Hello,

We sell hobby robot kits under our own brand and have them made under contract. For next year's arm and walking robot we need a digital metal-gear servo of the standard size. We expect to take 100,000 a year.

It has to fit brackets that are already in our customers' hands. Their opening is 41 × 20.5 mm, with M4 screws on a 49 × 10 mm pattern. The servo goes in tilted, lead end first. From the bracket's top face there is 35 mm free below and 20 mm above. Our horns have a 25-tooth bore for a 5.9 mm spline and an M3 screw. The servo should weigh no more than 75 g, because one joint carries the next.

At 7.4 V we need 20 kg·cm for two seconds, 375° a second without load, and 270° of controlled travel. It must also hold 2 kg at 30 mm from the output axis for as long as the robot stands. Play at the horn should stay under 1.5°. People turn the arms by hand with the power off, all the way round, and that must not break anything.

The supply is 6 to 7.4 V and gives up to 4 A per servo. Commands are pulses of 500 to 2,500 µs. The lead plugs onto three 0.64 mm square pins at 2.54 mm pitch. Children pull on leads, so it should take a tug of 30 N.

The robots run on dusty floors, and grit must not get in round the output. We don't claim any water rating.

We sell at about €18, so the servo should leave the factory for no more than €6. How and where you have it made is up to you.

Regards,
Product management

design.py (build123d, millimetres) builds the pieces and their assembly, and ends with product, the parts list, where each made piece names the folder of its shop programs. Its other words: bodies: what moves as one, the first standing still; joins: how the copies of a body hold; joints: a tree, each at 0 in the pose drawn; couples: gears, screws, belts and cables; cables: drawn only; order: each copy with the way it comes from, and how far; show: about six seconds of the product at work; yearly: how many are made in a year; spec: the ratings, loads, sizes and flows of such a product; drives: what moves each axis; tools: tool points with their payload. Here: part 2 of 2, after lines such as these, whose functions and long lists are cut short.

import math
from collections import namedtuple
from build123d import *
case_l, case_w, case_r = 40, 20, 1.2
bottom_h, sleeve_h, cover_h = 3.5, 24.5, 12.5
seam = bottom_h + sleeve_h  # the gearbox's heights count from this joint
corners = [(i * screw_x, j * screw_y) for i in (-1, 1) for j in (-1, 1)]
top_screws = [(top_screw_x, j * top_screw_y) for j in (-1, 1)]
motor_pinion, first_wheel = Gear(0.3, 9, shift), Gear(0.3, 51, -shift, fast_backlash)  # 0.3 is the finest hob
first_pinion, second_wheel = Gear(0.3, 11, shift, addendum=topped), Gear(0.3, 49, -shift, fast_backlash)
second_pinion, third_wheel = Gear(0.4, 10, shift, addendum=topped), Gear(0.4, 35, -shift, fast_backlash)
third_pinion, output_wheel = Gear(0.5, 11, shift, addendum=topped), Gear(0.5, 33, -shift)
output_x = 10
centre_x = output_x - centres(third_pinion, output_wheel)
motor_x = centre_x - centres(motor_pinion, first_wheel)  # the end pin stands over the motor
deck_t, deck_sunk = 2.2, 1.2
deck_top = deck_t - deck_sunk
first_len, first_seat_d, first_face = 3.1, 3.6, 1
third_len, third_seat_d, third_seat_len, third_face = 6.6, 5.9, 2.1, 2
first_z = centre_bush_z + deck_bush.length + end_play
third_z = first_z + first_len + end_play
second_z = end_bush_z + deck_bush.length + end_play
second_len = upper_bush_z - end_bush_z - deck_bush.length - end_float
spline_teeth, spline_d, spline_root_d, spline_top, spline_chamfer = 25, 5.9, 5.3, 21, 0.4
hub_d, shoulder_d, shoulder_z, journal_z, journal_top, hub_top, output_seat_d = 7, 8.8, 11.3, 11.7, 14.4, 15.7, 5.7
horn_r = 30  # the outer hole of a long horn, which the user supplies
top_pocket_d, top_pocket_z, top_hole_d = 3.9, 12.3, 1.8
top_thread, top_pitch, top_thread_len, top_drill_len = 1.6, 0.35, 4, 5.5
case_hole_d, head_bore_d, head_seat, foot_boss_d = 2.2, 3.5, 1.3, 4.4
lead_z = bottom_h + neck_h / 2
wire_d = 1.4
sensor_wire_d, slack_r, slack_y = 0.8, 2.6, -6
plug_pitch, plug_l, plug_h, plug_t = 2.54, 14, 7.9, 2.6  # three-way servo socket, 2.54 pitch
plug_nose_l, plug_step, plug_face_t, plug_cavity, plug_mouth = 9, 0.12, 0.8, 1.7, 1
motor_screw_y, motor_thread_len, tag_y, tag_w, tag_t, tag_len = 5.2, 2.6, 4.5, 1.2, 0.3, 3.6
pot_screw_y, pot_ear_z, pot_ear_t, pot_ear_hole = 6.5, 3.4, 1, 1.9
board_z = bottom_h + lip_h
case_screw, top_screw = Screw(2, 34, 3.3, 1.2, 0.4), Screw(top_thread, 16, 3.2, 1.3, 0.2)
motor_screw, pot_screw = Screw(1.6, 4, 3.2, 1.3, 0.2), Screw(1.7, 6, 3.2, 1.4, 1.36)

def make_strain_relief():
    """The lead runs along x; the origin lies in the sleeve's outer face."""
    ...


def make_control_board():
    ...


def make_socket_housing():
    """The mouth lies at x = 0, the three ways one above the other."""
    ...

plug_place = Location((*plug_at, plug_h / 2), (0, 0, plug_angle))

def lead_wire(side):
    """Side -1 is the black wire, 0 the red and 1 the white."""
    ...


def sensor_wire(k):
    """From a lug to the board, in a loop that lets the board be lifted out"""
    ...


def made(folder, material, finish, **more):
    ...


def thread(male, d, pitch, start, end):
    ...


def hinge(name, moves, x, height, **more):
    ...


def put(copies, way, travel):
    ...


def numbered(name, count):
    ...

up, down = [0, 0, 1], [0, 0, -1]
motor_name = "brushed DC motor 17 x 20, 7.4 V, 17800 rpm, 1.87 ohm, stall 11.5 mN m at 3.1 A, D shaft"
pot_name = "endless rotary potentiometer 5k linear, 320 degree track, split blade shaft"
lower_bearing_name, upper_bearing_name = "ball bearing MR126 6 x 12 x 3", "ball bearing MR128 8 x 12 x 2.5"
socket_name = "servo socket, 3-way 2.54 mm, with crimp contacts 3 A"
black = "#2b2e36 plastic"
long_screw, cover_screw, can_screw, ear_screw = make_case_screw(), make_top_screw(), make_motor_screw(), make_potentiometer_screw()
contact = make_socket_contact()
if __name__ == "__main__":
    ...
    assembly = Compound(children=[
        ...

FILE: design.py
        Location((0, 0, board_z)) * make_control_board(),  # Control board-1
        Location((case_l / 2, 0, lead_z)) * make_strain_relief(),  # Strain relief-1
        *[Location((x, y, head_seat), (180, 0, 0)) * long_screw for x, y in corners],  # Case screw
        *[Location((x, y, seam + top_pocket_z)) * cover_screw for x, y in top_screws],  # Top screw
        *[Location((motor_x, j * motor_screw_y, seam + deck_top)) * can_screw for j in (-1, 1)],  # Motor screw
        *[Location((output_x, j * pot_screw_y, seam - deck_sunk - pot_ear_z - pot_ear_t), (180, 0, 0)) * ear_screw for j in (-1, 1)],  # Potentiometer screw
        plug_place * make_socket_housing(),  # Socket housing-1
        *[plug_place * Pos(plug_face_t, 0, j * plug_pitch) * contact for j in (-1, 0, 1)],  # Socket contact
    ])

product = {
    "name": "Digital metal-gear servo, 20 kg cm, 270 degrees",
    "yearly": 100000,
    "pieces": {
        "Middle case": made("middle_case", "aluminium 6063-T6", "#e0302c anodised aluminium",
                            threads=[thread(False, top_thread, top_pitch, (x, y, sleeve_h - deck_sunk), (x, y, sleeve_h - deck_sunk - top_thread_len)) for x, y in top_screws]),
        "Bottom cover": made("bottom_cover", "PA6-GF30", black),
        "Top cover": made("top_cover", "PA6-GF30", black),
        "Gear deck": made("gear_deck", "PA6-GF30", black),
        "Label": made("label", "PET", "#f8501c plastic"),
        "Pin bush": made("pin_bush", "brass C360", "brass"),
        "Deck bush": made("deck_bush", "brass C360", "brass"),
        "Centre pin": made("centre_pin", "bearing steel 100Cr6", "steel"),
        "End pin": made("end_pin", "bearing steel 100Cr6", "steel"),
        "Motor pinion": made("motor_pinion", "brass C360", "brass"),
        "First wheel": made("first_wheel", "aluminium 7075-T6", "aluminium"),
        "First pinion": made("first_pinion", "case-hardening steel 16MnCr5", "steel"),
        "Second wheel": made("second_wheel", "case-hardening steel 16MnCr5", "steel"),
        "Second pinion": made("second_pinion", "case-hardening steel 16MnCr5", "steel"),
        "Third wheel": made("third_wheel", "case-hardening steel 16MnCr5", "steel"),
        "Third pinion": made("third_pinion", "case-hardening steel 16MnCr5", "steel"),
        "Output wheel": made("output_wheel", "case-hardening steel 16MnCr5", "steel"),
        "Output shaft": made("output_shaft", "brass C260", "brass", set=True),
        "Control board": made("control_board", "FR4", "green"),
        "Strain relief": made("strain_relief", "TPU", black),
        "Motor": {"bought": motor_name, "finish": "zinc steel", "material": "steel", "grams": 14,
                  "threads": [thread(False, motor_screw.d, top_pitch, (0, j * motor_screw_y, 0), (0, j * motor_screw_y, -motor_thread_len)) for j in (-1, 1)]},
        "Motor rotor": {"bought": motor_name, "finish": "steel", "material": "steel", "grams": 6},
        "Potentiometer": {"bought": pot_name, "finish": "black plastic", "material": "PBT-GF30", "grams": 1},
        "Potentiometer shaft": {"bought": pot_name, "finish": "black plastic", "material": "acetal (POM)", "grams": 0.2},
        "Bearing inner ring": {"bought": lower_bearing_name, "finish": "steel", "material": "bearing steel 100Cr6", "grams": 0.4},
        "Bearing outer ring": {"bought": lower_bearing_name, "finish": "steel", "material": "bearing steel 100Cr6", "grams": 0.85},
        "Upper bearing inner ring": {"bought": upper_bearing_name, "finish": "steel", "material": "bearing steel 100Cr6", "grams": 0.25},
        "Upper bearing outer ring": {"bought": upper_bearing_name, "finish": "steel", "material": "bearing steel 100Cr6", "grams": 0.45},
        "Shaft seal": {"bought": "ORING 7x1", "material": "rubber NBR"},
        "Case screw": {"bought": "thread-forming screw 2 x 34, small pan head, cross recess", "finish": "blackened steel", "material": "steel", "grams": 0.9,
                       "threads": [thread(True, case_screw.d, -0.6, (0, 0, 8 - case_screw.length), (0, 0, -case_screw.length))]},
        "Top screw": {"bought": "ISO7045 M1.6x16", "finish": "blackened steel"},
        "Motor screw": {"bought": "ISO7045 M1.6x4"},
        "Potentiometer screw": {"bought": "TAPPING 1.7x6"},
        "Socket housing": {"bought": socket_name, "finish": "black plastic", "material": "PA6", "grams": 0.3},
        "Socket contact": {"bought": socket_name, "finish": "gold", "material": "phosphor bronze", "grams": 0.07},
    },
    "bodies": {
        "case": ["Middle case-1"],
        "output": ["Output wheel-1", "Output shaft-1", "Bearing outer ring-1", "Upper bearing inner ring-1", "Potentiometer shaft-1"],
        "third gear": ["Third wheel-1", "Third pinion-1"],
        "second gear": ["Second wheel-1", "Second pinion-1"],
        "first gear": ["First wheel-1", "First pinion-1"],
        "rotor": ["Motor rotor-1", "Motor pinion-1"],
    },
    "joins": [
        ["Motor pinion-1", "Motor rotor-1", "press"],
        *[[f"{n} pinion-1", f"{n} wheel-1", "press"] for n in ("First", "Second", "Third")],
        ["Output shaft-1", "Output wheel-1", "press"],
        ["Output shaft-1", "Output wheel-1", "stake"],
        ["Bearing outer ring-1", "Output wheel-1", "press"],
        ["Upper bearing inner ring-1", "Output wheel-1", "press"],
        ["Potentiometer shaft-1", "Output shaft-1", "press"],
        *[[bush, "Gear deck-1", "press"] for bush in numbered("Deck bush", 2)],
        *[[bush, "Top cover-1", "press"] for bush in numbered("Pin bush", 2)],
        ["Centre pin-1", "Deck bush-1", "press"],
        ["End pin-1", "Deck bush-2", "press"],
        ["Control board-1", "Motor-1", "solder"],
        ["Label-1", "Top cover-1", "glue"],
    ],
    "joints": [
        hinge("output", "output", output_x, journal_z, range=[-135, 135]),  # the controller's range; without power it turns all round
        hinge("third gear", "third gear", centre_x, third_z + third_len / 2),
        hinge("second gear", "second gear", motor_x, second_z + second_len / 2),
        hinge("first gear", "first gear", centre_x, first_z + first_len / 2),
        hinge("rotor", "rotor", motor_x, 0),
    ],
    "couples": [
        {"follows": "third gear", "drive": "output", "ratio": -output_wheel.teeth / third_pinion.teeth, "between": ["Third pinion-1", "Output wheel-1"]},
        {"follows": "second gear", "drive": "third gear", "ratio": -third_wheel.teeth / second_pinion.teeth, "between": ["Second pinion-1", "Third wheel-1"]},
        {"follows": "first gear", "drive": "second gear", "ratio": -second_wheel.teeth / first_pinion.teeth, "between": ["First pinion-1", "Second wheel-1"]},
        {"follows": "rotor", "drive": "first gear", "ratio": -first_wheel.teeth / motor_pinion.teeth, "between": ["Motor pinion-1", "First wheel-1"]},
    ],
    # Stall from 6.2 V up, at the limit of 3.1 A: 11.5 mN m x 265 x 0.65 to 0.74 (greased) = 1.98 to 2.25 N m. It holds 0.6 N m for good, at 0.97 A.
    # Free at 7.4 V: 17800 rpm / 265 = 67.2 rpm before the train's drag; 375 degrees a second takes 62.5 rpm.
    "drives": [{"joint": "output", "by": ["Motor-1", "Motor rotor-1"], "rated": 0.6, "peak": 1.96, "speed": 375, "brake": False}],
    # It carries 2 kg for good in the horn's outer hole (0.59 N m). The same 2 kg on an arm of 100 is the stall load, held for 2 s.
    "tools": [{"on": "Output shaft-1", "at": [output_x + horn_r, 0, seam + spline_top], "payload_kg": 2}],
    # Supply rail: 6 to 7.4 V, 3.1 A at stall (3.7 A until the limit acts), from the host through the red (plus) and black (ground) wires to the holes J1.
    # Logic rail: 4 V, 10 mA, from the regulator U2 on the board; it feeds the controller U1 and the potentiometer.
    # Motor: from the bridge Q1 to Q4, through its two tags, which are soldered into the board. The controller reads its current at the
    # shunt R10 and limits it to 3.1 A; after 2 s at the limit (15 K in the winding) it falls back to 0.97 A, and on a short it opens the bridge.
    # Before a reversal it shorts the motor through the bridge until the output turns slower than 20 degrees a second, but for 0.1 s at most.
    # If a load still turns it faster then, the reverse voltage rises from zero over 0.05 s, so that the current limit can act.
    # Potentiometer: 4 V, wiper and ground on three wires; the wiper is filtered into the controller's ADC.
    # Command: pulses of 500 to 2500 us, 3.3 to 5 V, on the white wire. There is no brake or stop button: the host cuts the supply.
    "cables": [
        *[{"d": wire_d, "finish": finish, "through": lead_wire(side)} for side, finish in ((-1, "black plastic"), (0, "#e0302c plastic"), (1, "white plastic"))],
        *[{"d": sensor_wire_d, "finish": finish, "through": sensor_wire(k)} for k, finish in enumerate(("black plastic", "white plastic", "red plastic"))],
    ],
    "order": [
        *[{"group": f"{n.lower()} gear", "steps": [{"put": [f"{n} wheel-1"]}, put([f"{n} pinion-1"], way, 8)]} for n, way in (("First", up), ("Second", up), ("Third", down))],
        {"group": "output", "steps": [
            {"put": ["Output wheel-1"]},
            put(["Output shaft-1"], up, 12),  # pressed to its shoulder, then riveted from below with a punch that is piloted in the slot
            put(["Bearing outer ring-1", "Bearing inner ring-1"], down, 4),
            put(["Upper bearing inner ring-1", "Upper bearing outer ring-1"], up, 12),
        ]},
        {"group": "last stage", "steps": [{"put": ["@output"]}, put(["@third gear"], [-1, 0, 0], 10)]},  # the two are lowered in mesh
        {"group": "motor", "steps": [{"put": ["Motor-1", "Motor rotor-1"]}, put(["Motor pinion-1"], up, 4)]},
        {"group": "cover", "steps": [{"put": ["Top cover-1"]}, put(numbered("Pin bush", 2), down, 15)]},
        {"group": "gearbox", "steps": [
            {"put": ["Gear deck-1"]},
            put(numbered("Deck bush", 2), up, 8),
            put(["@first gear"], [0, -1, 0], 20),  # each gear goes in with grease in its bore and on its faces
            put(["Centre pin-1", "End pin-1"], up, 8),  # pressed down to the floors of the seats
            put(["@motor"], down, 10),
            put(numbered("Motor screw", 2), up, 10),
            put(["@second gear"], up, 12),
            put(["@last stage"], up, 12),  # then all four meshes are greased, and the train is turned to spread it
            put(["Shaft seal-1"], up, 8),  # greased
            put(["@cover"], up, 24),
            put(["Potentiometer-1", "Potentiometer shaft-1"], down, 15),  # at mid-travel, the output at 0; the post's bore guides the blade
            put(numbered("Potentiometer screw", 2), down, 8),
        ]},
        {"put": ["Middle case-1"]},
        put(["@gearbox"], up, 28),  # with heat paste on the motor's can
        put(numbered("Top screw", 2), up, 22),
        put(["Control board-1"], down, 6),
        put(["Strain relief-1"], down, 8),
        put(["Bottom cover-1"], down, 5),
        put(numbered("Case screw", 4), down, 38),
        put(["Label-1"], up, 10),
        put(["Socket housing-1", *numbered("Socket contact", 3)], up, 10),
    ],
    "show": [{"move": {"output": angle}, "seconds": seconds} for angle, seconds in ((135, 1.2), (-135, 2.2), (60, 1.6), (0, 1))],
    "spec": {  # the loads are the highest stall torque and a tug on the lead
        "grams": 65, "volts": 7.4, "watts": 23, "mates": [["Output shaft-1", "M3"]],
        "loads": [{"joint": "output", "newton_metres": 2.25}, {"on": "Strain relief-1", "newtons": 30, "way": [1, 0, 0]}],
    },
}
